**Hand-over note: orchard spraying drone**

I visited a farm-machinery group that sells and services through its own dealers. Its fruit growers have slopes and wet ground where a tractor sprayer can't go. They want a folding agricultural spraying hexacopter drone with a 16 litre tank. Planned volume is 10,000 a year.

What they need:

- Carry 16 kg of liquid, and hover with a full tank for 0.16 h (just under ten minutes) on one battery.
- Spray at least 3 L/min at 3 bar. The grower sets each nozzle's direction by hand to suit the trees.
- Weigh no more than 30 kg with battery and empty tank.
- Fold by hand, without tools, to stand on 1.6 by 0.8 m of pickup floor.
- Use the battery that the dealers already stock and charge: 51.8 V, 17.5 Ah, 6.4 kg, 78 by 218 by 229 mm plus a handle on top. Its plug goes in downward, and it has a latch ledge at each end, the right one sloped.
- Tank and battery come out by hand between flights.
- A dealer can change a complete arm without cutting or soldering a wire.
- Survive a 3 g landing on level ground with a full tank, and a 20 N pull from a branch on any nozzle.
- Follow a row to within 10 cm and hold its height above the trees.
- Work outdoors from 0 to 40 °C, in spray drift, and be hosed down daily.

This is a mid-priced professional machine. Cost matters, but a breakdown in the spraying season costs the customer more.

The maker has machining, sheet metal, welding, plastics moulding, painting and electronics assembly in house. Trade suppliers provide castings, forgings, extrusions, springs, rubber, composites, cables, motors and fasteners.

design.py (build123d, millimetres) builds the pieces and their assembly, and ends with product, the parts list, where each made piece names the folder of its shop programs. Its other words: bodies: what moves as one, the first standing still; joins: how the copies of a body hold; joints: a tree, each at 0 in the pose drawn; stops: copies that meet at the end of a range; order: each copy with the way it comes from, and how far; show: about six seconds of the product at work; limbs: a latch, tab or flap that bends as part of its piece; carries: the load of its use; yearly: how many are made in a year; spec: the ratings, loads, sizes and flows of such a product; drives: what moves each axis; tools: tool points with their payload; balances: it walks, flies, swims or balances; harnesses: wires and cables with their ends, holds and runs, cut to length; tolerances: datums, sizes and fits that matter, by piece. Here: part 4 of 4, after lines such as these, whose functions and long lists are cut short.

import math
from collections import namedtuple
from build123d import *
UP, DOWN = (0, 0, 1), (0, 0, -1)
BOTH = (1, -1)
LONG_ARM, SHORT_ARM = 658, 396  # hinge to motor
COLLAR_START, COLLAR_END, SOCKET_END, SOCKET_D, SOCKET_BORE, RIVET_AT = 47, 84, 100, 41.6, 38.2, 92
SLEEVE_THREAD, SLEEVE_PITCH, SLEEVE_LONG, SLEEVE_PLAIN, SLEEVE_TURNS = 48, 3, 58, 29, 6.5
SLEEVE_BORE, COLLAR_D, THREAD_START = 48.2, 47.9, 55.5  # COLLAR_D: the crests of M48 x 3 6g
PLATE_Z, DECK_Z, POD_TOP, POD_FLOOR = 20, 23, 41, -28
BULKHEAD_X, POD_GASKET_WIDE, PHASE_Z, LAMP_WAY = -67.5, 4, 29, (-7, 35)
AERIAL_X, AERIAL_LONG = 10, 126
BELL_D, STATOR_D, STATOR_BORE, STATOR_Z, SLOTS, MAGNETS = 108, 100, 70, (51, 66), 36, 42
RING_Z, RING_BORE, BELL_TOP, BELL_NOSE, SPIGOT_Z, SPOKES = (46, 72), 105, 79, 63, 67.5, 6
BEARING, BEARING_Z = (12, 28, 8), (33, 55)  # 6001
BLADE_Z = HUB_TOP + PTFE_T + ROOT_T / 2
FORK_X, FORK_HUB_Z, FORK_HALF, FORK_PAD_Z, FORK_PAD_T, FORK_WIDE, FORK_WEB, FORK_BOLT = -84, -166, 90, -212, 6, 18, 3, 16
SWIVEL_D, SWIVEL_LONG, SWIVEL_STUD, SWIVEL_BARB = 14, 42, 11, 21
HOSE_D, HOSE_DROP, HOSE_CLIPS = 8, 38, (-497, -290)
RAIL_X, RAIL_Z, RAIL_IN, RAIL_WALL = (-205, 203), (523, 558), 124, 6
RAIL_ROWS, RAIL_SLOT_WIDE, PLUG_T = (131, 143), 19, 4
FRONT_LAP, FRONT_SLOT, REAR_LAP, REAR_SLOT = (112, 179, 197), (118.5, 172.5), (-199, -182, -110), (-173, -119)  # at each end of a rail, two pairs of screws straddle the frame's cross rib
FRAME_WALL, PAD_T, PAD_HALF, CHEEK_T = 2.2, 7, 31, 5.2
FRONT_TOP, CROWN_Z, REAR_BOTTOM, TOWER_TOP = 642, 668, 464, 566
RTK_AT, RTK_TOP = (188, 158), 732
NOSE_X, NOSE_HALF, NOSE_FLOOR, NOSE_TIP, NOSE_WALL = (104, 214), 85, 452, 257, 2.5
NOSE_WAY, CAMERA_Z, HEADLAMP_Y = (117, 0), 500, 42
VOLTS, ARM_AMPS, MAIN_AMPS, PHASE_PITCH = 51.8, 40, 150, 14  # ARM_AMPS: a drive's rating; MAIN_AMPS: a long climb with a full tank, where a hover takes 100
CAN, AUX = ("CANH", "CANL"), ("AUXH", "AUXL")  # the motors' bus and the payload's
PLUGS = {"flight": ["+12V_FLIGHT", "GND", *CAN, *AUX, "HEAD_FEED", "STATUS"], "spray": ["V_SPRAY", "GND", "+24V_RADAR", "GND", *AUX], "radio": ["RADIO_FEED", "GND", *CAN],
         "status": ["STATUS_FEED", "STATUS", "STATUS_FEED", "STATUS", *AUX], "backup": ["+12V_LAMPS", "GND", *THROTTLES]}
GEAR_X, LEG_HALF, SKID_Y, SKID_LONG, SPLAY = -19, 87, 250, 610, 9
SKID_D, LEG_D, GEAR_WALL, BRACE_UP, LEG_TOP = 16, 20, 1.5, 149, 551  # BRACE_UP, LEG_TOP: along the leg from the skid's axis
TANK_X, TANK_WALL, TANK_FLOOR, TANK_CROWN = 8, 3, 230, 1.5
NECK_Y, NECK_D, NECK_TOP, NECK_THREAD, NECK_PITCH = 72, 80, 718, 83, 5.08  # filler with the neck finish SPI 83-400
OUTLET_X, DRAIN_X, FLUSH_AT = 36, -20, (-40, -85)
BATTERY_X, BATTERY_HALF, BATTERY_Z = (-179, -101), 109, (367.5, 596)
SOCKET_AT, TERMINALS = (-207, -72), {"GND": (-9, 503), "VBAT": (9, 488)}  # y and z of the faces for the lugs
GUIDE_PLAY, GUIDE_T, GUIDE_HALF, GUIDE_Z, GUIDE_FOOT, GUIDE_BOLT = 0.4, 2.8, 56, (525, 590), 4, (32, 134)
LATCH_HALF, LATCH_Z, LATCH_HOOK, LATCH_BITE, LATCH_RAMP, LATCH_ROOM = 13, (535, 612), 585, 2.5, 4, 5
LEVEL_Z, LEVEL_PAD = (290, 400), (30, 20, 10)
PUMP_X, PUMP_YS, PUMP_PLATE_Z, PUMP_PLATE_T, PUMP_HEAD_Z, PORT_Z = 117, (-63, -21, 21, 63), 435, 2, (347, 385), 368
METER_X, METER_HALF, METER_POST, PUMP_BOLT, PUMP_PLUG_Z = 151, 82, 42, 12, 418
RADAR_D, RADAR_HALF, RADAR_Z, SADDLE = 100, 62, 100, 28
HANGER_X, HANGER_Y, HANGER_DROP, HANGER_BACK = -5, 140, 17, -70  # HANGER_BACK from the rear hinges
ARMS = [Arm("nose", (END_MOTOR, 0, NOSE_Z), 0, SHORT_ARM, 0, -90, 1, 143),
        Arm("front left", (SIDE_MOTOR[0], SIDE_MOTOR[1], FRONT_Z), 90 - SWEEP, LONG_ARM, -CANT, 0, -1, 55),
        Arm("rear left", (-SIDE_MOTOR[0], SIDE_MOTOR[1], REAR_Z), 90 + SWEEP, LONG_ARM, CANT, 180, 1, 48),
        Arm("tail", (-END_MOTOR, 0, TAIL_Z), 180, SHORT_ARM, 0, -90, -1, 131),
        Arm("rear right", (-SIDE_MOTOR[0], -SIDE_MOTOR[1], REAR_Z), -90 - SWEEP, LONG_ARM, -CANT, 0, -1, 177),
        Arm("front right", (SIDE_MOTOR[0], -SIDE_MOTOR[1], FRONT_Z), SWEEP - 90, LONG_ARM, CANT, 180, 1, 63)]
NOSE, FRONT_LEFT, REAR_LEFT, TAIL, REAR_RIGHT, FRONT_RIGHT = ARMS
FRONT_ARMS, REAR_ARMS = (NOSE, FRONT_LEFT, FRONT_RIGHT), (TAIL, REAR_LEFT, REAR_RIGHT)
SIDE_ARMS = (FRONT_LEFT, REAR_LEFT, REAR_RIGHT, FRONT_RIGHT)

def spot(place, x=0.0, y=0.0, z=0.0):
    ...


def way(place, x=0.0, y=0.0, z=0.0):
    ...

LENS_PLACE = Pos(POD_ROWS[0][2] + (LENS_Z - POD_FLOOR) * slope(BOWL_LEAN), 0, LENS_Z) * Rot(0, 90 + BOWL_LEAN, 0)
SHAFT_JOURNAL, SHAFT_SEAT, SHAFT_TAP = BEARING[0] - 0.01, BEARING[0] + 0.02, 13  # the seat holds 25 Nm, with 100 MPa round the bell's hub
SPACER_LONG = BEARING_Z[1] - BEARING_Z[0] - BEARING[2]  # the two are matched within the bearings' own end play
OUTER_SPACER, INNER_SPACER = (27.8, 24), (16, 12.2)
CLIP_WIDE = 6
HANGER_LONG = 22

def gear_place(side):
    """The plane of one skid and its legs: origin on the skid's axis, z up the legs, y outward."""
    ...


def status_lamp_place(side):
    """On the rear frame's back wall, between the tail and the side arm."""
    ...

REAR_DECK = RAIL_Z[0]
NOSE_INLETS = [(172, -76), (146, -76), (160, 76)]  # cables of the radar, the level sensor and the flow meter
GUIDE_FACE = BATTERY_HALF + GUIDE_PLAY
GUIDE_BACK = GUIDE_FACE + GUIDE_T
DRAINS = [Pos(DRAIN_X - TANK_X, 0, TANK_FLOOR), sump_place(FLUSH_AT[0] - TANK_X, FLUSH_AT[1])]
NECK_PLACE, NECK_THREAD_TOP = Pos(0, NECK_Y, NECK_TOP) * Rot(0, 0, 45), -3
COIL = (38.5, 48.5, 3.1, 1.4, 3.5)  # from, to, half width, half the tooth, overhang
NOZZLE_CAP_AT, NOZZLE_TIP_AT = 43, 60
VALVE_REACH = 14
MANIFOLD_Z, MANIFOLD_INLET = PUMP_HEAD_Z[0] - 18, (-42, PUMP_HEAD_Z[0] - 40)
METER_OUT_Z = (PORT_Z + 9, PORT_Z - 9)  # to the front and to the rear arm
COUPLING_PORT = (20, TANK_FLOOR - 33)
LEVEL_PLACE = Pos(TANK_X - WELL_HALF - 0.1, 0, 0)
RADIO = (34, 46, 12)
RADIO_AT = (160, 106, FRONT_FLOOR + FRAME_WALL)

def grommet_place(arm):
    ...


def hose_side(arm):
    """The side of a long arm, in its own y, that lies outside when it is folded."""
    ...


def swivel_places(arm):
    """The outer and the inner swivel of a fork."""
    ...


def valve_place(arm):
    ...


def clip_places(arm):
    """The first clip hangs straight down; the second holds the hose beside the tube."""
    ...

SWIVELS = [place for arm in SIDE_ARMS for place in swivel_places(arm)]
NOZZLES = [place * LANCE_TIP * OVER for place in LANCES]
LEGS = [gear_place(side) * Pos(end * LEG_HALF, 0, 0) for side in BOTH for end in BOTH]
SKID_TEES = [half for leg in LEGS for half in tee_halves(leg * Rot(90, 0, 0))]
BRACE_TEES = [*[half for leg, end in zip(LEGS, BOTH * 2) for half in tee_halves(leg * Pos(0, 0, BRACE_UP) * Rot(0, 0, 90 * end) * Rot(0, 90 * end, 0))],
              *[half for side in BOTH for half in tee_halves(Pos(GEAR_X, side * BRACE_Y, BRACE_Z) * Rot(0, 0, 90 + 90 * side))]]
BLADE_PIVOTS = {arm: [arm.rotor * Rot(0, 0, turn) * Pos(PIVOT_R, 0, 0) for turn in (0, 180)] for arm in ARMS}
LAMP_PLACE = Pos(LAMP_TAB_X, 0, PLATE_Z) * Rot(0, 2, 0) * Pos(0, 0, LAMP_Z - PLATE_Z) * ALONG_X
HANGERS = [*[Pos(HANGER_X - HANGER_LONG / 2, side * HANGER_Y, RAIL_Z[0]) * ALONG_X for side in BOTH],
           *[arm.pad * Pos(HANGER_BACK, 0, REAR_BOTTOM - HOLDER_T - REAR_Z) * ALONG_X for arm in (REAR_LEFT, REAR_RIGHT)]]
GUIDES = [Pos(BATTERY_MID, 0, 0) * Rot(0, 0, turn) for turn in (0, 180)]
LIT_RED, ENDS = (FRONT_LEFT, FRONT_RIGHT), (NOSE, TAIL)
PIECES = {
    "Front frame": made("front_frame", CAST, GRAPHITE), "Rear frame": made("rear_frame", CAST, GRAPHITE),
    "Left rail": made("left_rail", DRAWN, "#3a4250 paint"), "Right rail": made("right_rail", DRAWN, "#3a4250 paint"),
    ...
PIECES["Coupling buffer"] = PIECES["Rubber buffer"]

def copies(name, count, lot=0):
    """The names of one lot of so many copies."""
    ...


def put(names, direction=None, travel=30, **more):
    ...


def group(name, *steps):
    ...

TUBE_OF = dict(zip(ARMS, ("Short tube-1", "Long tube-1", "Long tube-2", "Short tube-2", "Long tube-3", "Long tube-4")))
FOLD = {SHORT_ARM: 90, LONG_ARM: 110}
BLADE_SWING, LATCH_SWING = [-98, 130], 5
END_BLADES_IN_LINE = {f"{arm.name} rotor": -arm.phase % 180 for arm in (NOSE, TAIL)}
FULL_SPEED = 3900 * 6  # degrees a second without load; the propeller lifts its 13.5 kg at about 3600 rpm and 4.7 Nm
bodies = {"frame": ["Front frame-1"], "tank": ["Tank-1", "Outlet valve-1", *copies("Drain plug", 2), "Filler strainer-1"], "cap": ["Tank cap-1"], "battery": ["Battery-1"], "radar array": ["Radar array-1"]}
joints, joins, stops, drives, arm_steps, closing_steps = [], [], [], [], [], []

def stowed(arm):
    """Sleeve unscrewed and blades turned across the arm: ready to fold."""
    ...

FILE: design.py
for k, arm in enumerate(ARMS):
    def one(name):
        return f"{name}-{k + 1}"

    def its(name, count):
        return copies(name, count, k)

    name, tube = arm.name, TUBE_OF[arm]
    out, up, down, pin, under = way(arm.hinge, 1), way(arm.hinge, z=1), way(arm.hinge, z=-1), way(arm.joint, z=1), way(arm.joint, z=-1)
    blades = copies("Propeller blade CCW" if arm.hand > 0 else "Propeller blade CW", 2, [a for a in ARMS if a.hand == arm.hand].index(arm))
    lens = f"Red lens-{LIT_RED.index(arm) + 1}" if arm in LIT_RED else f"Clear lens-{[a for a in ARMS if a not in LIT_RED].index(arm) + 1}"
    aerial = [f"Rod aerial-{LIT_RED.index(arm) + 1}"] if arm in LIT_RED else []
    clips = copies("Hose clip", 2, SIDE_ARMS.index(arm)) if arm in SIDE_ARMS else []
    outer, inner, washers = its("Bearing outer ring", 2), its("Bearing inner ring", 2), its("Pivot washer", 4)

    bodies[f"{name} arm"] = [tube, lens, *aerial, *clips, *outer, *map(one, ("Knuckle", "Sleeve ring", "Tube plug", "Motor mount", "Tube clamp", "Thermal pad", "Speed controller", "Pod cover", "Pod bowl", "Arm lamp",
                                                                            "Wire boot", "Pod gasket", "Pod bulkhead", "Stator carrier", "Motor stator", "Bearing spacer", "Bearing circlip")),
                             *[c for piece in ("Hinge bush", "Blind rivet", "Bowl screw", "Winding") for c in its(piece, 2)],
                             *[c for piece in ("Clamp screw", "Controller screw", "Pod screw", "Motor screw") for c in its(piece, 4)]]
    bodies[f"{name} sleeve"] = [one("Lock sleeve")]
    bodies[f"{name} rotor"] = [*map(one, ("Bell", "Motor rotor", "Motor shaft", "Shaft spacer", "Thrust washer", "Shaft screw", "Propeller hub", "Hub clamp")), *inner, *washers, *its("Hub screw", 4),
                               *its("Pivot screw", 2), *its("Pivot spring", 2)]

    ready = stowed(arm)
    if arm in LIT_RED:  # the rear arm of that side folds first
        behind = REAR_LEFT if arm is FRONT_LEFT else REAR_RIGHT
        ready |= {**stowed(behind), **END_BLADES_IN_LINE, f"{behind.name} fold": FOLD[LONG_ARM]}
    joints += [{"name": f"{name} fold", "type": "hinge", "on": "frame", "moves": f"{name} arm", "at": spot(arm.hinge), "axis": pin, "range": [0, FOLD[arm.long]], "after": ready,
                "holds_by": [one("Lock sleeve"), one("Hinge root")]},
               {"name": f"{name} lock", "type": "screw", "on": f"{name} arm", "moves": f"{name} sleeve", "at": spot(arm.hinge, (THREAD_START + COLLAR_END) / 2), "axis": out, "pitch": SLEEVE_PITCH,
                "range": [0, 360 * math.ceil((COLLAR_END - COLLAR_START) / SLEEVE_PITCH)], "comes_out": True},
               {"name": f"{name} rotor", "type": "hinge", "on": f"{name} arm", "moves": f"{name} rotor", "at": spot(arm.pod, z=sum(BEARING_Z) / 2), "axis": up}]
    stops += [{"joint": f"{name} lock", "at": 0, "between": [one("Lock sleeve"), one("Hinge root")]}]
    stop_steps = []
    if arm in ENDS:
        stop, stop_screw = (f"{piece}-{ENDS.index(arm) + 1}" for piece in ("Fold stop", "Stop screw"))
        stops += [{"joint": f"{name} fold", "at": FOLD[arm.long], "between": [one("Knuckle"), stop]}]
        stop_steps = [put(stop, out, 70), put(stop_screw, out, 80)]
    drives += [{"joint": f"{name} rotor", "by": [one("Motor stator"), one("Motor rotor")], "rated": 5, "peak": 5.8, "speed": FULL_SPEED}]  # 0.127 Nm an ampere: 40 A, and 46 A at 2400 W
    for letter, copy, place in zip("AB", blades, BLADE_PIVOTS[arm]):
        bodies[f"{name} blade {letter}"] = [copy]
        joints += [{"name": f"{name} blade {letter}", "type": "hinge", "on": f"{name} rotor", "moves": f"{name} blade {letter}", "at": spot(place, z=BLADE_Z), "axis": way(arm.hinge, z=arm.hand), "range": BLADE_SWING}]

    joins += [[tube, one("Knuckle"), "glue"], [tube, one("Tube clamp"), "clamp"], [tube, one("Motor mount"), "clamp"], [one("Tube plug"), tube, "glue"], [lens, one("Pod bowl"), "glue"],
              [one("Frame grommet"), "Front frame-1" if arm in FRONT_ARMS else "Rear frame-1", "press"], [one("Arm lamp"), one("Motor mount"), "glue"],
              [one("Thermal pad"), one("Motor mount"), "glue"],  # it sticks by its own tack until the board squeezes it
              [one("Fold brake"), one("Hinge root"), "glue"], [one("Wire boot"), one("Motor mount"), "press"], [one("Pod gasket"), one("Motor mount"), "glue"], [one("Pod bulkhead"), one("Pod gasket"), "glue"],
              [one("Motor stator"), one("Stator carrier"), "glue"], [one("Motor rotor"), one("Bell"), "glue"], [one("Motor shaft"), one("Bell"), "press"],
              *[[c, one("Hinge root"), "press"] for c in its("Hinge pin", 2)], *[[c, one("Knuckle"), "press"] for c in its("Hinge bush", 2)],
              *[[c, one("Stator carrier"), "press"] for c in outer], *[[c, one("Pod bowl"), "glue"] for c in aerial], *[[c, tube, "press"] for c in clips]]

    arm_steps += [
        group(f"{name} bell", put(one("Bell")), put(one("Motor shaft"), up, 55), put(one("Motor rotor"), down, 45)),
        group(f"{name} motor", put(one("Stator carrier")), put([outer[1], inner[1]], down, 45), put([one("Bearing spacer"), one("Shaft spacer")], down, 40), put([outer[0], inner[0]], down),
              put(one("Bearing circlip"), down), put([one("Motor stator"), *its("Winding", 2)], up), put(f"@{name} bell", up, 50), put(one("Thrust washer"), down), put(one("Shaft screw"), down)),
        group(f"{name} pod", put(one("Motor mount")), put(f"@{name} motor", up), put(its("Motor screw", 4), down), *[put(one(piece), up) for piece in ("Thermal pad", "Wire boot", "Pod gasket", "Pod bulkhead", "Speed controller")],
              put(its("Controller screw", 4), up), put(one("Arm lamp"), out, 40)),
        group(f"{name} arm", put(one("Knuckle")), put(its("Hinge bush", 2)[0], pin), put(its("Hinge bush", 2)[1], under), put(one("Sleeve ring"), out, 55), put(tube, out, 60),
              put(its("Blind rivet", 2)[0], pin), put(its("Blind rivet", 2)[1], under), put(one("Tube plug"), out), put(one("Lock sleeve"), out, arm.long), *[put(c, out, 520) for c in clips],
              put(f"@{name} pod", up, 50), put(one("Tube clamp"), down), put(its("Clamp screw", 4), down)),
        put(one("Hinge root"), out), put(its("Root screw", 4), out, 80), put(one("Fold brake"), out, 70), *stop_steps,
        put(f"@{name} arm", out, 70), put(its("Hinge pin", 2)[0], pin), put(its("Hinge pin", 2)[1], under), put(one("Frame grommet"), way(arm.hinge, -1), 10)]
    closing_steps += [
        group(f"{name} bowl", put(one("Pod bowl")), put(lens, way(arm.pod * LENS_PLACE, z=1)), *[put(c, down) for c in aerial]),
        put(f"@{name} bowl", down, 60), put(its("Bowl screw", 2), down), put(one("Pod cover"), up, 70), put(its("Pod screw", 4), up),
        put(one("Propeller hub"), up), put(washers[::2], up), put(blades, up), put(washers[1::2], up), put(its("Pivot spring", 2), up), put(one("Hub clamp"), up),
        put(its("Pivot screw", 2), up), put(its("Hub screw", 4), up)]  # the pivots centre the clamp before it is screwed fast

for k, arm in enumerate(SIDE_ARMS):
    up, down = way(arm.hinge, z=1), way(arm.hinge, z=-1)
    fork, valve, valve_screw = (f"{piece}-{k + 1}" for piece in ("Spray fork", "Bleed valve", "Valve screw"))
    bodies[f"{arm.name} arm"] += [fork, valve, valve_screw, *[c for piece in ("Fork screw", "Swivel", "Swivel nut", "Lance", "Nozzle body", "Tip strainer", "Nozzle tip", "Nozzle cap") for c in copies(piece, 2, k)]]
    joins += [[f"Lance-{n}", f"{piece}-{n}", "glue"] for n in (2 * k + 1, 2 * k + 2) for piece in ("Swivel", "Nozzle body")]  # screwed in with anaerobic thread sealant
    closing_steps += [put(fork, down), put(copies("Fork screw", 2, k), down), put(valve, way(valve_place(arm), y=1)), put(valve_screw, way(valve_place(arm), y=-1)),
                      put(copies("Swivel", 2, k), down), put(copies("Swivel nut", 2, k), up, 20), put(copies("Lance", 2, k), down),
                      *[put([f"{piece}-{n + 1}" for piece in ("Nozzle body", "Tip strainer", "Nozzle tip", "Nozzle cap")], way(NOZZLES[n], z=1)) for n in (2 * k, 2 * k + 1)]]

joints += [{"name": "radar scan", "type": "hinge", "on": "frame", "moves": "radar array", "at": [GEAR_X, 0, RADAR_Z], "axis": [0, 1, 0]},
           {"name": "tank lift", "type": "slide", "on": "frame", "moves": "tank", "at": [OUTLET_X, 0, TANK_FLOOR - 15], "axis": list(UP), "range": [0, 480], "loose": True},
           {"name": "filler cap", "type": "screw", "on": "tank", "moves": "cap", "at": [TANK_X, NECK_Y, NECK_TOP + NECK_THREAD_TOP], "axis": list(UP), "pitch": NECK_PITCH, "range": [0, 1080], "comes_out": True},
           {"name": "battery lift", "type": "slide", "on": "frame", "moves": "battery", "at": [sum(BATTERY_X) / 2, 0, BATTERY_Z[0] + 40], "axis": list(UP), "range": [0, 240], "comes_out": True, "holds_by": "hand",
            "after": {"left latch": LATCH_SWING, "right latch": LATCH_SWING}}]
stops += [{"joint": "battery lift", "at": 0, "between": ["Battery-1", "Battery holder-1"]}]
limbs = [{"name": f"{hand} latch", "of": f"Battery guide-{n}", "box": [[-LATCH_HALF - 1, BATTERY_HALF - LATCH_BITE - 1, LATCH_Z[0] + 2], [LATCH_HALF + 1, GUIDE_BACK + 0.5, LATCH_Z[1] + 1]],
          "at": spot(place, 0, GUIDE_FACE + GUIDE_T / 2, LATCH_Z[0] + 2), "axis": way(place, -1), "range": [0, LATCH_SWING]} for n, (hand, place) in enumerate(zip(("left", "right"), GUIDES), 1)]
drives += [{"joint": "radar scan", "by": ["Radar-1", "Radar array-1"], "rated": 0.03, "peak": 0.06, "speed": 5400}]

TEE_COPIES = copies("Skid tee", 8) + copies("Brace tee", 12)
TEE_TUBES = [*[(f"Skid-{n // 2 + 1}", f"Leg-{n + 1}") for n in range(4)], *[(f"Leg-{n + 1}", f"Side brace-{n // 2 + 1}") for n in range(4)], *[(f"Side brace-{n + 1}", "Cross brace-1") for n in range(2)]]


def tee_half_step(n):
    return put(TEE_COPIES[n], way((SKID_TEES + BRACE_TEES)[n], z=1))


def tee_steps(tees, tube_step):
    """One half of each tee is offered up, the tube is laid in, and the other halves are screwed on."""
    return [*[tee_half_step(2 * n + 1) for n in tees], tube_step, *[tee_half_step(2 * n) for n in tees],
            *[put(f"Tee screw-{m + 1}", way((SKID_TEES + BRACE_TEES)[m], z=1)) for n in tees for m in (2 * n, 2 * n + 1)]]


gear_steps = []
for n, place in enumerate(LEGS):
    gear_steps += [put(f"Leg socket-{n + 1}", way(place, y=1)), put(copies("Gear screw", 2, n), way(place, y=1)), put(f"Leg-{n + 1}", way(place, z=-1), 90), put(f"Leg screw-{n + 1}", way(place, y=1)),
                   put(f"Leg plug-{n + 1}", way(place, z=1), 10)]
    joins += [[f"Leg-{n + 1}", f"Leg socket-{n + 1}", "glue"], [f"Leg plug-{n + 1}", f"Leg-{n + 1}", "press"], [f"Skid pad-{n + 1}", f"Skid-{n // 2 + 1}", "press"]]
for n, side in enumerate(BOTH):
    place = gear_place(side)
    gear_steps += [*tee_steps((2 * n, 2 * n + 1), put(f"Skid-{n + 1}", way(place, y=-1))), *tee_steps((4 + 2 * n, 5 + 2 * n), put(f"Side brace-{n + 1}", way(place, y=1))),
                   *[put(f"Skid pad-{2 * n + m + 1}", way(place, end), 50) for m, end in enumerate(BOTH)]]
gear_steps += tee_steps((8, 9), put("Cross brace-1", UP))
joins += [[TEE_COPIES[2 * n + m], tube, "clamp"] for n, tubes in enumerate(TEE_TUBES) for m in (0, 1) for tube in tubes]
joins += [["Radar bracket-1", "Cross brace-1", "clamp"], ["Radar-1", "Cross brace-1", "clamp"], ["Filler strainer-1", "Tank-1", "rests"],
          *[[c, "Tank-1", "weld"] for c in ("Outlet valve-1", *copies("Drain plug", 2))],  # spin welds
          *[["Sensor pad-1", c, "glue"] for c in ("Level sensor-1", "Battery holder-1")], *[[c, "Nose housing-1", "glue"] for c in copies("Mount insert", 4)],
          ["Radio module-1", "Front frame-1", "glue"], ["Hose hanger-1", "Left rail-1", "glue"], ["Hose hanger-2", "Right rail-1", "glue"],
          *[[c, "Rear frame-1", "glue"] for c in copies("Status lamp", 2)], *[[c, "Nose cover-1", "glue"] for c in ("Camera-1", *copies("Headlamp", 2))],
          *[[c, "Battery holder-1", "glue"] for c in copies("Hose hanger", 2, 1)], *[[c, f"{hand} rail-1", "press"] for n, hand in enumerate(("Left", "Right")) for c in copies("Rail plug", 2, n)],
          *[[c, f"{hand} rail-1", "press"] for c, hand in zip(copies("Slot grommet", 4), ("Left", "Right") * 2)],
          ["Top gasket-1", "Front frame-1", "glue"], ["Housing gasket-1", "Front frame-1", "glue"], ["Nose gasket-1", "Nose housing-1", "glue"],  # self-adhesive on one face
          *[["Suction manifold-1", c, "press"] for c in copies("Pump", 4)]]  # push-in collets with O-rings

AHEAD, ASTERN = (1, 0, 0), (-1, 0, 0)
LAP_SCREWS = 2 * len(FRONT_LAP) * len(RAIL_ROWS)
order = [put("Front frame-1"), put(["Left rail-1", "Right rail-1"], DOWN), put(copies("Rail screw", LAP_SCREWS), UP, 95), put("Rear frame-1", DOWN, 50), put(copies("Rail screw", LAP_SCREWS, 1), DOWN, 70),
         put(copies("Slot grommet", 2), UP, 20), put(copies("Slot grommet", 2, 1), DOWN, 20), put("Housing gasket-1", DOWN, 10), put("Top gasket-1", UP, 10),
         *gear_steps, put(copies("Hose hanger", 2), DOWN), *[put(f"Status lamp-{n + 1}", way(status_lamp_place(side), z=1)) for n, side in enumerate(BOTH)],
         put("Battery socket-1", UP, 45), put(copies("Socket screw", 2), UP), put("Radio module-1", UP, 90), put("Distribution board-1", UP, 85), put(copies("Board screw", 6), UP, 90),
         *[put(c, DOWN) for c in copies("Lug screw", 2)], *arm_steps,
         group("pump set", put("Pump plate-1"), put(copies("Rubber buffer", 2), UP), put(copies("Buffer screw", 2), DOWN), put(copies("Pump", 4), DOWN), put(copies("Pump screw", 8), UP),
               put("Flow meter-1", AHEAD, 50), put(copies("Pump screw", 2, 4), UP), put(copies("Rubber buffer", 2, 1), UP), put(copies("Buffer screw", 2, 1), DOWN), put("Suction manifold-1", DOWN)),
         group("nose cover", put("Nose cover-1"), put(["Camera-1", *copies("Headlamp", 2)], ASTERN, 45)),
         group("nose module", put("Nose housing-1"), put("@pump set", DOWN), put(copies("Buffer screw", 4, 1), UP, 115), put("Spray board-1", UP, 105), put(copies("Post screw", 4), UP, 110),
               *[put(c, UP, 110) for c in (copies("Mount insert", 4), copies("Gel mount", 4), "Ballast-1", "Flight board-1", copies("Ballast screw", 4))],
               put("Nose gasket-1", AHEAD), put("@nose cover", AHEAD), put(copies("Nose screw", 4), AHEAD, 40)),
         put("@nose module", DOWN, 20), put(copies("Housing screw", 4), DOWN),
         group("radar bracket", put("Radar bracket-1"), put(copies("Coupling buffer", 3), UP), put(copies("Coupling screw", 3), DOWN), put("Tank coupling-1", UP), put(copies("Coupling screw", 3, 1), UP, 50)),
         put("@radar bracket", UP), put(["Radar-1", "Radar array-1"], DOWN, 20), put(copies("Radar screw", 4), UP),
         *closing_steps,
         put("Battery holder-1", DOWN), put(copies("Holder screw", 4), DOWN), put("Sensor pad-1", AHEAD), put("Level sensor-1", AHEAD), put(copies("Hose hanger", 2, 1), DOWN),
         put(copies("Rail plug", 4)[::2], AHEAD, 10), put(copies("Rail plug", 4)[1::2], ASTERN, 10),
         put(copies("Battery guide", 2), UP, 50), put(copies("Guide screw", 4), UP),
         group("top cover", put("Top cover-1"), put(copies("RTK aerial", 2), UP), put(copies("Aerial nut", 2), DOWN)), put("@top cover", UP), put(copies("Cover screw", 4), UP),
         put(copies("Sealing washer", 2), UP), put(copies("Lid screw", 2), UP),
         group("tank", put("Tank-1"), put("Outlet valve-1", DOWN), *[put(c, way(place, z=-1)) for c, place in zip(copies("Drain plug", 2), DRAINS)], put("Filler strainer-1", UP, 110),
               put("Tank cap-1", UP, 20, lead=NECK_PITCH, at=[TANK_X, NECK_Y, NECK_TOP])),
         put("@tank", UP, 480), put("Battery-1", UP, 240)]


# ---------------------------------------------------------------- wiring and hoses
# VBAT, 51.8 V: battery (own switch and fuse) > socket > distribution board > six speed controllers, 40 A each > motors
#   100 A in a hover with a full tank, 150 A without end, 280 A for the seconds of full throttle
# V_SPRAY, 51.8 V, 2.5 A slow fuse: distribution board > spray board > four pumps, 0.4 A each
# Three 1 A converters on the distribution board, each behind its own fuse:
#   +12V_FLIGHT, 0.5 A > flight board; through a resettable fuse > radio module > camera
#   +12V_LAMPS, 0.5 A > through resettable fuses, headlamps and status lamps; it is also the flight board's second feed
#   +24V_RADAR, 0.5 A > spray board > radar
# Each speed controller makes 12 V for its arm lamp, the spray board for the flow meter and the level sensor
# CAN joins flight board, speed controllers and radio module, all inside the airframe; if it falls silent, each controller follows its own throttle wire
# AUX is a second CAN bus, for the spray board, the radar, the flow meter and the battery's charge, cells and temperature

def end(on, by, place, at, out, row=None, **more):
    return {"on": on, "by": by, "at": spot(place, *at), "out": way(place, *out), **({"row": way(place, *row)} if row else {}), **more}


def socket(board, number, **more):
    return {"board": board, "ref": f"J{number}", **more}


def hold(by, place, at, along):
    return {"by": by, "at": spot(place, *at), "along": way(place, *along)}


def potted(x, y):
    return {"by": "glue", "on": "Nose housing-1", "at": [x, y, NOSE_FLOOR + NOSE_WALL / 2], "along": list(UP)}


def points(place, *local, side=1):
    return [spot(place, x, side * y, z) for x, y, z in local]


def harness(name, after, ends, runs, holds=None, **conductors):
    return {"name": name, "after": after, "ends": ends, "holds": holds or {}, "runs": runs, **conductors}


def straight(a, b, size, amps, *nets):
    """Pin to like pin."""
    return [[net, f"{a}.{pin}", f"{b}.{pin}", f"{size} {colour}", amps if pin < 3 else 0.1] for pin, (net, colour) in enumerate(zip(nets, COLOURS), 1)]


def jacketed(d, amps, *nets):
    return [{"kind": f"{len(nets)}x0.14 twisted PUR cable", "d": d, "from": "a", "to": "b", "cores": [[net, str(pin), str(pin), colour, amps if pin < 3 else 0.1] for pin, (net, colour) in enumerate(zip(nets, COLOURS), 1)]}]


def hose(d, bore, colour):
    return [{"kind": f"{colour} PU hose {d}x{bore}", "d": d, "from": "a", "to": "b"}]


def coax(a, b):
    return [{"kind": "coax RG178", "d": 1.8, "from": a, "to": b}]


HERE, ACROSS = Location(), (0, 1, 0)
COLOURS = ("red", "black", "yellow", "green", "blue", "white", "orange", "grey")
PDB, FLIGHT, SPRAY, MODULE = "Distribution board-1", "Flight board-1", "Spray board-1", "@nose module"
RADIO_TOP = Pos(RADIO_AT) * Pos(0, 0, RADIO[2])
ARM_LANE, TAIL_LANE, LEAD_LANES = (143, 534.6), (132, 546), {"GND": (143.8, 546.6), "VBAT": (131.5, 541)}  # y and z in a rail


def aerial_socket(n):
    return end("Radio module-1", "SMA", RADIO_TOP, (11 * n - 16.5, 10, 0), UP, fitted_in_place=True, keyed="by length and colour")


def along_rail(lane):
    """From front to rear; the rail is its duct."""
    return [(x, *lane) for x in (95, 0, -95)]


# Each arm's harness parts above the board: where, and the way on toward the arm
BREAKOUTS = {NOSE: ([208, 0, 626], [0.8, 0, -0.6]), FRONT_LEFT: ([194, 88, 630], [0, 1, 0]), FRONT_RIGHT: ([194, -86, 630], [0, -1, 0]),
             TAIL: ([148, 94, 628], [0, 1, 0]), REAR_LEFT: ([166, 70, 640], [0, 1, 0]), REAR_RIGHT: ([160, -72, 636], [0, -1, 0])}
TO_GROMMET = {
    NOSE: [[228, 0, 594]], FRONT_LEFT: [[186, 140, 616]], FRONT_RIGHT: [[186, -140, 616]],
    TAIL: points(HERE, (142, 124, 612), (138, 134, 575), (124, 133, 551), *along_rail(TAIL_LANE), (-135, 133, 543), (-165, 134, 515), (-200, 122, 486), (-220, 70, 482), (-222, 20, 494), (-221, 2, 518), (-235, 0, 534)),
    REAR_LEFT: points(HERE, (163, 122, 622), (163, 138, 580), (152, 140, 548), (125, 142, 535), *along_rail(ARM_LANE), (-122, 141, 532), (-140, 140, 518), (-158, 143, 501), (-178, 149, 494), (-188, 162, 494)),
    REAR_RIGHT: points(HERE, (170, 122, 626), (170, 137, 585), (161, 138, 548), (138, 141, 535), *along_rail(ARM_LANE), (-118, 141, 536), (-130, 138, 520), (-137, 142, 495), (-158, 146, 477), (-181, 151, 484), (-189, 163, 493), side=-1)}
TO_AERIAL_SOCKET = {FRONT_LEFT: [[186, 68, 636], [176, 88, 632]], FRONT_RIGHT: [[196, -40, 640], [190, 20, 648], [176, 90, 646]]}
BRANCHES = dict(zip(ARMS, ((42, 55, 69), (47, 70, 100), (55, 80, 540), (46, 70, 655), (53, 75, 545), (49, 70, 105))))  # from the breakout to the power plug, the signal plug, the grommet
GROMMET_TO_BEND = {SHORT_ARM: 233, LONG_ARM: 497}  # nearly straight: the way through the hinge shortens as the arm folds
PLUG_TO_RADIO = {FRONT_LEFT: 110, FRONT_RIGHT: 260}
LEAD_WAYS = {"GND": (525, [(166, 84, 602), (160, 116, 604), (155, 137, 578), (140, 140, 551)], [(-138, 141, 545), (-161, 137, 525), (-175, 134, 502), (-198, 122, 496)]),
             "VBAT": (530, [(148, 84, 602), (144, 116, 604), (141, 134, 578), (128, 133, 551)], [(-126, 132, 543), (-145, 135, 524), (-153, 133, 497), (-178, 130, 482), (-202, 108, 483)])}

# The battery's leads are soldered to the board on the bench, and their lugs are drawn through the right rail
harnesses = [harness(f"Battery lead {net}", PDB, {"a": socket(PDB, number), "b": end("Battery socket-1", "ring M6", Pos(*SOCKET_AT), (0, *TERMINALS[net]), (0, -1, 0), DOWN, amps=2 * MAIN_AMPS, mm2=35)},
                     [["a", LEAD_WAYS[net][0], *points(HERE, *LEAD_WAYS[net][1], *along_rail(LEAD_LANES[net]), *LEAD_WAYS[net][2], side=-1), "b"]],
                     wires=[[net, "a.1", "b.1", f"AWG2 silicone {colour}", MAIN_AMPS]]) for net, number, colour in (("VBAT", 1, "red"), ("GND", 19, "black"))]

for k, arm in enumerate(ARMS, 1):  # each arm is wired on the bench, where the plugs go on after threading; it comes off with its harness
    esc, pod, title, fitted = f"Speed controller-{k}", arm.pod, arm.name.capitalize(), f"Frame grommet-{k}"
    loom = harness(f"{title} arm", esc,
                   {**{name: socket(PDB, k + first, after=fitted, fitted_in_place=True, keyed="by length") for name, first in (("power", 1), ("signal", 7))}, "esc": socket(esc, 1, out=way(pod, z=-1))},
                   [["power", BRANCHES[arm][0], "split"], ["signal", BRANCHES[arm][1], "split"], {"via": ["split", BRANCHES[arm][2], *TO_GROMMET[arm], "grommet"], "cover": "ties"},
                    {"via": ["grommet", GROMMET_TO_BEND[arm.long], "bend"], "cover": "braid"}, ["bend", 56, *points(pod, (-182, 0, -2)), "esc"]],
                   {"split": dict(zip(("at", "along"), BREAKOUTS[arm])), "grommet": {**hold(fitted, grommet_place(arm), (0, 0, 0), UP), "after": fitted},
                    "bend": {"at": spot(pod, -205, 0, -8), "along": way(pod, 1)}},
                   wires=[["VBAT", "power.2", "esc.1", "AWG10 silicone red", ARM_AMPS], ["GND", "power.1", "esc.2", "AWG10 silicone black", ARM_AMPS],
                          *[[net, f"signal.{pin}", f"esc.{pin + 2}", f"AWG26 silicone {COLOURS[pin + 1]}", 0.1] for pin, net in enumerate((*CAN, f"THROTTLE{k}>THROTTLE"), 1)]])
    if arm in LIT_RED:
        n = LIT_RED.index(arm)
        loom["ends"] |= {"radio": {**aerial_socket(3 - n), "after": fitted}, "aerial": end(f"Rod aerial-{n + 1}", "SMA", pod, (AERIAL_X, 0, POD_FLOOR + 5), UP, fitted_in_place=True)}
        loom["runs"] += [["split", PLUG_TO_RADIO[arm], *TO_AERIAL_SOCKET[arm], "radio"], ["bend", 235, *points(pod, (-170, 0, -13), (-100, 0, -8), (-14, 0, 5)), "aerial"]]
        loom["cables"] = coax("radio", "aerial")
    harnesses += [loom, harness(f"{title} lamp", f"Arm lamp-{k}", {"a": socket(esc, 5, fitted_in_place=True), "b": end(f"Arm lamp-{k}", "lead", pod * LAMP_PLACE, (0, -6, 2), (0, -1, 0))},
                                [["a", 25, *points(pod, (-77, -13, 37)), "seal", 55, *points(pod, (-54, -12, 36), (-46, -29, 30)), "dab", 98, *points(pod, (-6, -46, 21), (20, -36, 6), (35, -18, -4)), "b"]],
                                {"seal": hold(f"Pod bulkhead-{k}", pod, (BULKHEAD_X + PLUG_T / 2, *LAMP_WAY), AHEAD), "dab": {**hold("glue", pod, (-30, -43, DECK_Z + 1.3), (0.96, -0.28, 0)), "on": f"Motor mount-{k}"}},
                                wires=straight("a", "b", "AWG26 silicone", 0.1, "+12V", "LAMP"))]
    for n, leg in enumerate("UVW"):
        harnesses += [harness(f"{title} motor {leg}", esc, {"a": socket(esc, n + 2, out=way(pod, 1)), "b": end(f"Winding-{2 * k - 1}", "lead", pod, (-43, (n - 1) * PHASE_PITCH, STATOR_Z[0] - COIL[4]), DOWN)},
                              [["a", 46, "b"]], wires=[[leg, "a.1", "b.1", "AWG10 silicone black", ARM_AMPS]])]

harnesses += [
    harness("Status lamps and battery data", PDB,
            {"a": socket(PDB, 17), **{name: end(f"Status lamp-{n + 1}", "JST GH 2", status_lamp_place(side), (0, 0, 0), DOWN, ACROSS) for n, (name, side) in enumerate(zip("bc", BOTH))},
             "d": end("Battery socket-1", "JST GH 3", Pos(*SOCKET_AT), (-8, 0, REAR_DECK - 7), ASTERN, ACROSS)},
            [{"via": ["a", 565, [132, 60, 596], [126, 110, 596], [127, 142, 570], [110, 143, 548], [-110, 143, 548], [-128, 141, 520], [-150, 126, 500], [-190, 124, 496], [-199, 104, 498], "tape"], "cover": "twisted"},
             ["tape", 150, [-212, 52, 512], [-226, 80, 502], [-218, 108, 497], [-213, 122, 504], "b"],
             ["tape", 150, [-199, 40, 495], [-198, 0, 494], [-208, -36, 494], "fork"], ["fork", 105, [-228, -80, 502], [-220, -106, 499], [-214, -121, 507], "c"], ["fork", 40, [-230, -66, 510], "d"]],
            {"tape": {"by": "tape", "on": "Rear frame-1", "at": [-200, 75, REAR_DECK - FRAME_WALL - 1.7], "along": [0, -1, 0]}, "fork": {"at": [-222, -50, 498], "along": [-0.6, -0.8, 0]}},
            wires=[[net, f"a.{pin + 1}", f"{'bcd'[pin // 2]}.{pin % 2 + 1}", f"AWG26 PTFE {COLOURS[pin % 2 + 2 * (net in AUX)]}", 0.1] for pin, net in enumerate(PLUGS["status"])]),
    harness("Flight link", FLIGHT, {"a": socket(PDB, 14, after=MODULE, keyed="by length and colour"), "b": socket(FLIGHT, 1, keyed="by length and colour")},
            [{"via": ["a", 175, [130, -11, 592], [120, -5, 560], [130, -12, 520], [168, -13, 500], "b"], "cover": "twisted"}],
            wires=straight("a", "b", "AWG28 silicone", 0.35, *PLUGS["flight"])),
    harness("Backup link", FLIGHT, {"a": socket(PDB, 18, after=MODULE, keyed="by length and colour"), "b": socket(FLIGHT, 4, keyed="by length and colour")},
            [{"via": ["a", 220, [134, -14, 602], [114, -5, 560], [128, -4, 512], [166, 22, 502], "b"], "cover": "twisted"}],
            wires=straight("a", "b", "AWG28 silicone", 0.15, *PLUGS["backup"])),
    harness("Spray link", SPRAY, {"a": socket(PDB, 15, after=MODULE), "b": socket(SPRAY, 1)}, [["a", 170, [130, 12, 600], [118, 4, 560], [126, 3, 510], "b"]],
            wires=[[net, f"a.{pin}", f"b.{pin}", f"AWG22 silicone {colour}", amps] for pin, (net, colour, amps) in
                   enumerate(zip(PLUGS["spray"], ("red", "black", "orange", "black", "yellow", "green"), (1.7, 1.7, 0.5, 0.5, 0.1, 0.1)), 1)]),
    harness("Radio link", PDB, {"a": socket(PDB, 16), "b": end("Radio module-1", "JST GH 4", RADIO_TOP, (10, -8, 0), UP, AHEAD)}, [["a", 50, [175, 86, 592], "b"]],
            wires=straight("a", "b", "AWG26 silicone", 0.35, *PLUGS["radio"])),

    harness("Camera", "@nose cover", {"a": end("Camera-1", "lead", HERE, (NOSE_TIP - 20, 0, CAMERA_Z), ASTERN), "b": end("Radio module-1", "JST GH 3", RADIO_TOP, (-14, -8, 0), UP, AHEAD, after=MODULE)},
            [["a", 315, [190, 0, 502], [125, -3, 525], [112, -1, 560], [115, 20, 598], [135, 80, 604], "b"]], cables=jacketed(3, 0.1, "+12V", "GND", "VIDEO")),
    harness("Radar", SPRAY, {"a": end("Radar-1", "M8 4", HERE, (GEAR_X + 10, -RADAR_HALF, RADAR_Z + 25), (0, -1, 0), after="Radar screw-1"), "b": socket(SPRAY, 6)},
            [["a", 205, [10, -130, 118], [52, -190, 140], "low", 161, "high", 215, [85, -160, 415], [135, -110, 408], [163, -80, 425], "inlet", 80, [160, -70, 490], "b"]],
            {**{name: {"tie": "Leg-4", "at": spot(LEGS[3], 0, -LEG_D / 2 - 2, up), "along": way(LEGS[3], z=1)} for name, up in (("low", 200), ("high", 360))}, "inlet": potted(*NOSE_INLETS[0])},
            cables=jacketed(3.8, 0.5, "+24V_RADAR", "GND", *AUX)),
    harness("Level sensor", SPRAY, {"a": end("Level sensor-1", "M5 3", LEVEL_PLACE, (-10, 0, LEVEL_Z[1]), UP, after="Level sensor-1"), "b": socket(SPRAY, 8)},
            [["a", 215, [-85, -25, 448], [-84, -110, 452], [-76, -127, 496], "aft", 96, "fore", 188, [86, -125, 502], [110, -112, 436], [140, -86, 426], "inlet", 105, [143, -68, 488], "b"]],
            {**{name: {"by": "tape", "on": "Right rail-1", "at": [x, -RAIL_IN - 4, RAIL_Z[0] - 1.6], "along": list(AHEAD), "after": "Level sensor-1"} for name, x in (("aft", -42), ("fore", 54))},
             "inlet": potted(*NOSE_INLETS[1])}, cables=jacketed(3, 0.1, "+12V", "GND", "LEVEL")),
    harness("Flow meter", SPRAY, {"a": end("Flow meter-1", "M5 4", HERE, (METER_X + 4, 70, PORT_Z + 18), UP), "b": socket(SPRAY, 7)}, [["a", 46, "inlet", 75, [146, 68, 490], "b"]],
            {"inlet": potted(*NOSE_INLETS[2])}, cables=jacketed(3, 0.1, "+12V", "GND", *AUX)),
    harness("Suction hose", "Radar screw-1", {"a": end("Tank coupling-1", "fitting", HERE, (OUTLET_X + COUPLING_PORT[0], 0, COUPLING_PORT[1]), AHEAD), "b": end("Suction manifold-1", "fitting", HERE, (PUMP_X, *MANIFOLD_INLET), DOWN)},
            [["a", 160, [108, -18, 222], "b"]], cables=hose(12, 8, "grey"))]

for n, side in enumerate(BOTH):
    harnesses += [harness(f"Headlamp {n + 1}", "@nose cover", {"a": socket(FLIGHT, n + 2), "b": end(f"Headlamp-{n + 1}", "lead", HERE, (NOSE_TIP - 18, side * HEADLAMP_Y, CAMERA_Z), ASTERN)},
                          [["a", 60, [207, side * 45, 499], "b"]], wires=straight("a", "b", "AWG26 silicone", 0.17, "HEAD_FEED", "HEAD")),
                  harness(f"RTK aerial {n + 1}", PDB, {"a": aerial_socket(1 - n), "b": end(f"RTK aerial-{n + 1}", "SMA", HERE, (RTK_AT[0], side * RTK_AT[1], CROWN_Z - 10), DOWN)},
                          [["a", *([130, [150, 122, 630], [160, 140, 632], [172, 152, 618]] if side > 0 else [370, [130, 95, 630], [120, 0, 632], [135, -120, 632], [170, -150, 618]]), "b"]], cables=coax("a", "b"))]

for n, y in enumerate(PUMP_YS, 1):
    harnesses += [harness(f"Pump {n}", SPRAY, {"a": socket(SPRAY, n + 1, keyed="by length"), "b": end(f"Pump-{n}", "M5 2", HERE, (PUMP_X + 18, y, PUMP_PLUG_Z), AHEAD, keyed="by place")},
                          [["a", 65, [124, 0.9 * y, 488], "inlet", 133, [135, y, 442], [175, y, 445], [192, y, 431], "b"]], {"inlet": potted(PUMP_X, y)}, cables=jacketed(2.8, 0.4, "V_SPRAY", f"PUMP{n}"))]

for k, arm in enumerate(SIDE_ARMS):
    side, title, valve, front = (1 if arm.motor[1] > 0 else -1), arm.name.capitalize(), f"Bleed valve-{k + 1}", arm in FRONT_ARMS
    holds = {name: hold(clip, place, (0, 0, CLIP_WIDE / 2), UP) for name, clip, place in zip(("inner", "outer"), copies("Hose clip", 2, k), (p * Pos(HOSE_DROP, 0) for p in clip_places(arm)))}
    if front:
        start = ["a", 425, *points(HERE, (158, 128, 415), (178, 160, 510), (205, 220, 566), side=side)]
    else:
        holds |= {name: hold(f"Hose hanger-{n + 1}", HANGERS[n], (HANGER_DROP, 0, HANGER_LONG / 2), along) for name, n, along in (("rail", BOTH.index(side), DOWN), ("fold", BOTH.index(side) + 2, UP))}
        start = ["a", 275, *points(HERE, (135, 128, 375), (95, 140, 440), (55, 140, 497), side=side), "rail", 236,
                 *points(HERE, (-50, 139, 492), (-84, 134, 451), (-125, 128, 434), (-165, 129, 438), side=side), "fold", 228]
    harnesses += [harness(f"{title} hose", valve if front else "Hose hanger-4", {"a": end("Flow meter-1", "fitting", HERE, (METER_X, side * METER_HALF, METER_OUT_Z[not front]), (0, side, 0)), "b": end(valve, "fitting", valve_place(arm), (0, 0, VALVE_REACH), UP)},
                          [[*start, "inner", 217, *points(arm.pod, (-394, 27, -27), side=hose_side(arm)), "outer", 300, *points(arm.pod, (-190, 34, -3), (-118, 34, -16), (-88, 24, -65), side=hose_side(arm)), "b"]], holds, cables=hose(8, 5, "grey"))]
    for n, (s, place) in enumerate(zip(BOTH, swivel_places(arm)), 1):
        out = (s * hose_side(arm), 0, 0)
        harnesses += [harness(f"{title} nozzle hose {n}", f"Lance-{2 * k + n}", {"a": end(valve, "fitting", valve_place(arm), (VALVE_REACH * out[0], 0, 0), out), "b": end(f"Swivel-{2 * k + n}", "fitting", place, (0, 0, SWIVEL_BARB), UP)},
                              [["a", 110, *points(arm.pod, (FORK_X + s * 70, 8, -152), side=hose_side(arm)), "b"]], cables=hose(6, 4, "black"))]


def spin(turns):
    return {**{f"{arm.name} rotor": arm.hand * 360 * turns for arm in ARMS}, "radar scan": 90 * turns}


def after_flight(*settings):
    return {joint: value + spin(FLOWN).get(joint, 0) for setting in settings for joint, value in setting.items()}


def folded(arms, share=1.0):
    return {f"{arm.name} fold": share * FOLD[arm.long] for arm in arms}


def blades_together(arms, ways=BOTH):
    """From across the arm, the blades swing in line with it: inboard on the front arms, outboard on the rear ones, which lie under them."""
    swings = {f"{arm.name} blade {letter}": arm.hand * ((arm.phase - arm.azimuth + stowed(arm)[f"{arm.name} rotor"] + 180 * (arm in FRONT_ARMS) + turn) % 360 - 180)
              for arm in arms for letter, turn in zip("AB", (0, 180))}
    return {joint: swing for joint, swing in swings.items() if math.copysign(1, swing) in ways}


FLOWN = 6
FRONT_PAIR, REAR_PAIR = (FRONT_LEFT, FRONT_RIGHT), (REAR_LEFT, REAR_RIGHT)
product = {
    "name": "Agricultural spraying hexacopter drone",
    "yearly": 10000,
    "pieces": PIECES,
    "bodies": bodies,
    "joins": joins,
    "joints": joints,
    "limbs": limbs,
    "stops": stops,
    "drives": drives,
    "balances": True,
    "tools": [{"on": "Tank-1", "at": [TANK_X, 0, TANK_FLOOR + TANK_WALL], "payload_kg": 16}],
    "harnesses": harnesses,
    "tolerances": {"Bell": {"features": [{"at": [0, 0, RING_Z[1]], "d": BEARING[0], "size": [0, 0.011]}]},
                   "Motor shaft": {"features": [{"at": [SHAFT_SEAT / 2, 0, RING_Z[1]], "size": [-0.002, 0.009]}]},
                   **{name: {"datums": [[sum(size) / 4, 0, 0]], "features": [{"at": [sum(size) / 4, 0, SPACER_LONG], "place": 0.02}]} for name, size in (("Bearing spacer", OUTER_SPACER), ("Shaft spacer", INNER_SPACER))}},
    "order": order,
    "carries": [{"on": ["Tank-1"], "newtons": 160}],
    "spec": {"grams": 25700, "size": [None, None, RTK_TOP], "volts": 51.8, "watts": 5200, "run_hours": 0.16, "use": "outdoor", "celsius": [0, 40],
             "flows": [{"of": "water", "bar": 3, "in": spot(SWIVELS[0], z=SWIVEL_BARB - 1), "out": spot(NOZZLES[0], z=NOZZLE_TIP_AT + 8), "bore": 2.5}]},
    "show": [{"move": spin(FLOWN), "seconds": 3, "steady": True},
             {"move": after_flight(*map(stowed, ARMS)), "seconds": 0.6},
             {"move": folded(ENDS), "seconds": 0.7},
             {"move": folded(ENDS, 0), "seconds": 0.6},
             {"move": after_flight(END_BLADES_IN_LINE, blades_together(FRONT_PAIR)), "seconds": 0.4},
             {"move": folded(REAR_PAIR, 0.75), "seconds": 0.5},
             {"move": folded(REAR_PAIR) | blades_together(REAR_PAIR, [1]), "seconds": 0.3},
             {"move": folded(FRONT_PAIR) | blades_together(REAR_PAIR), "seconds": 0.7}],
}
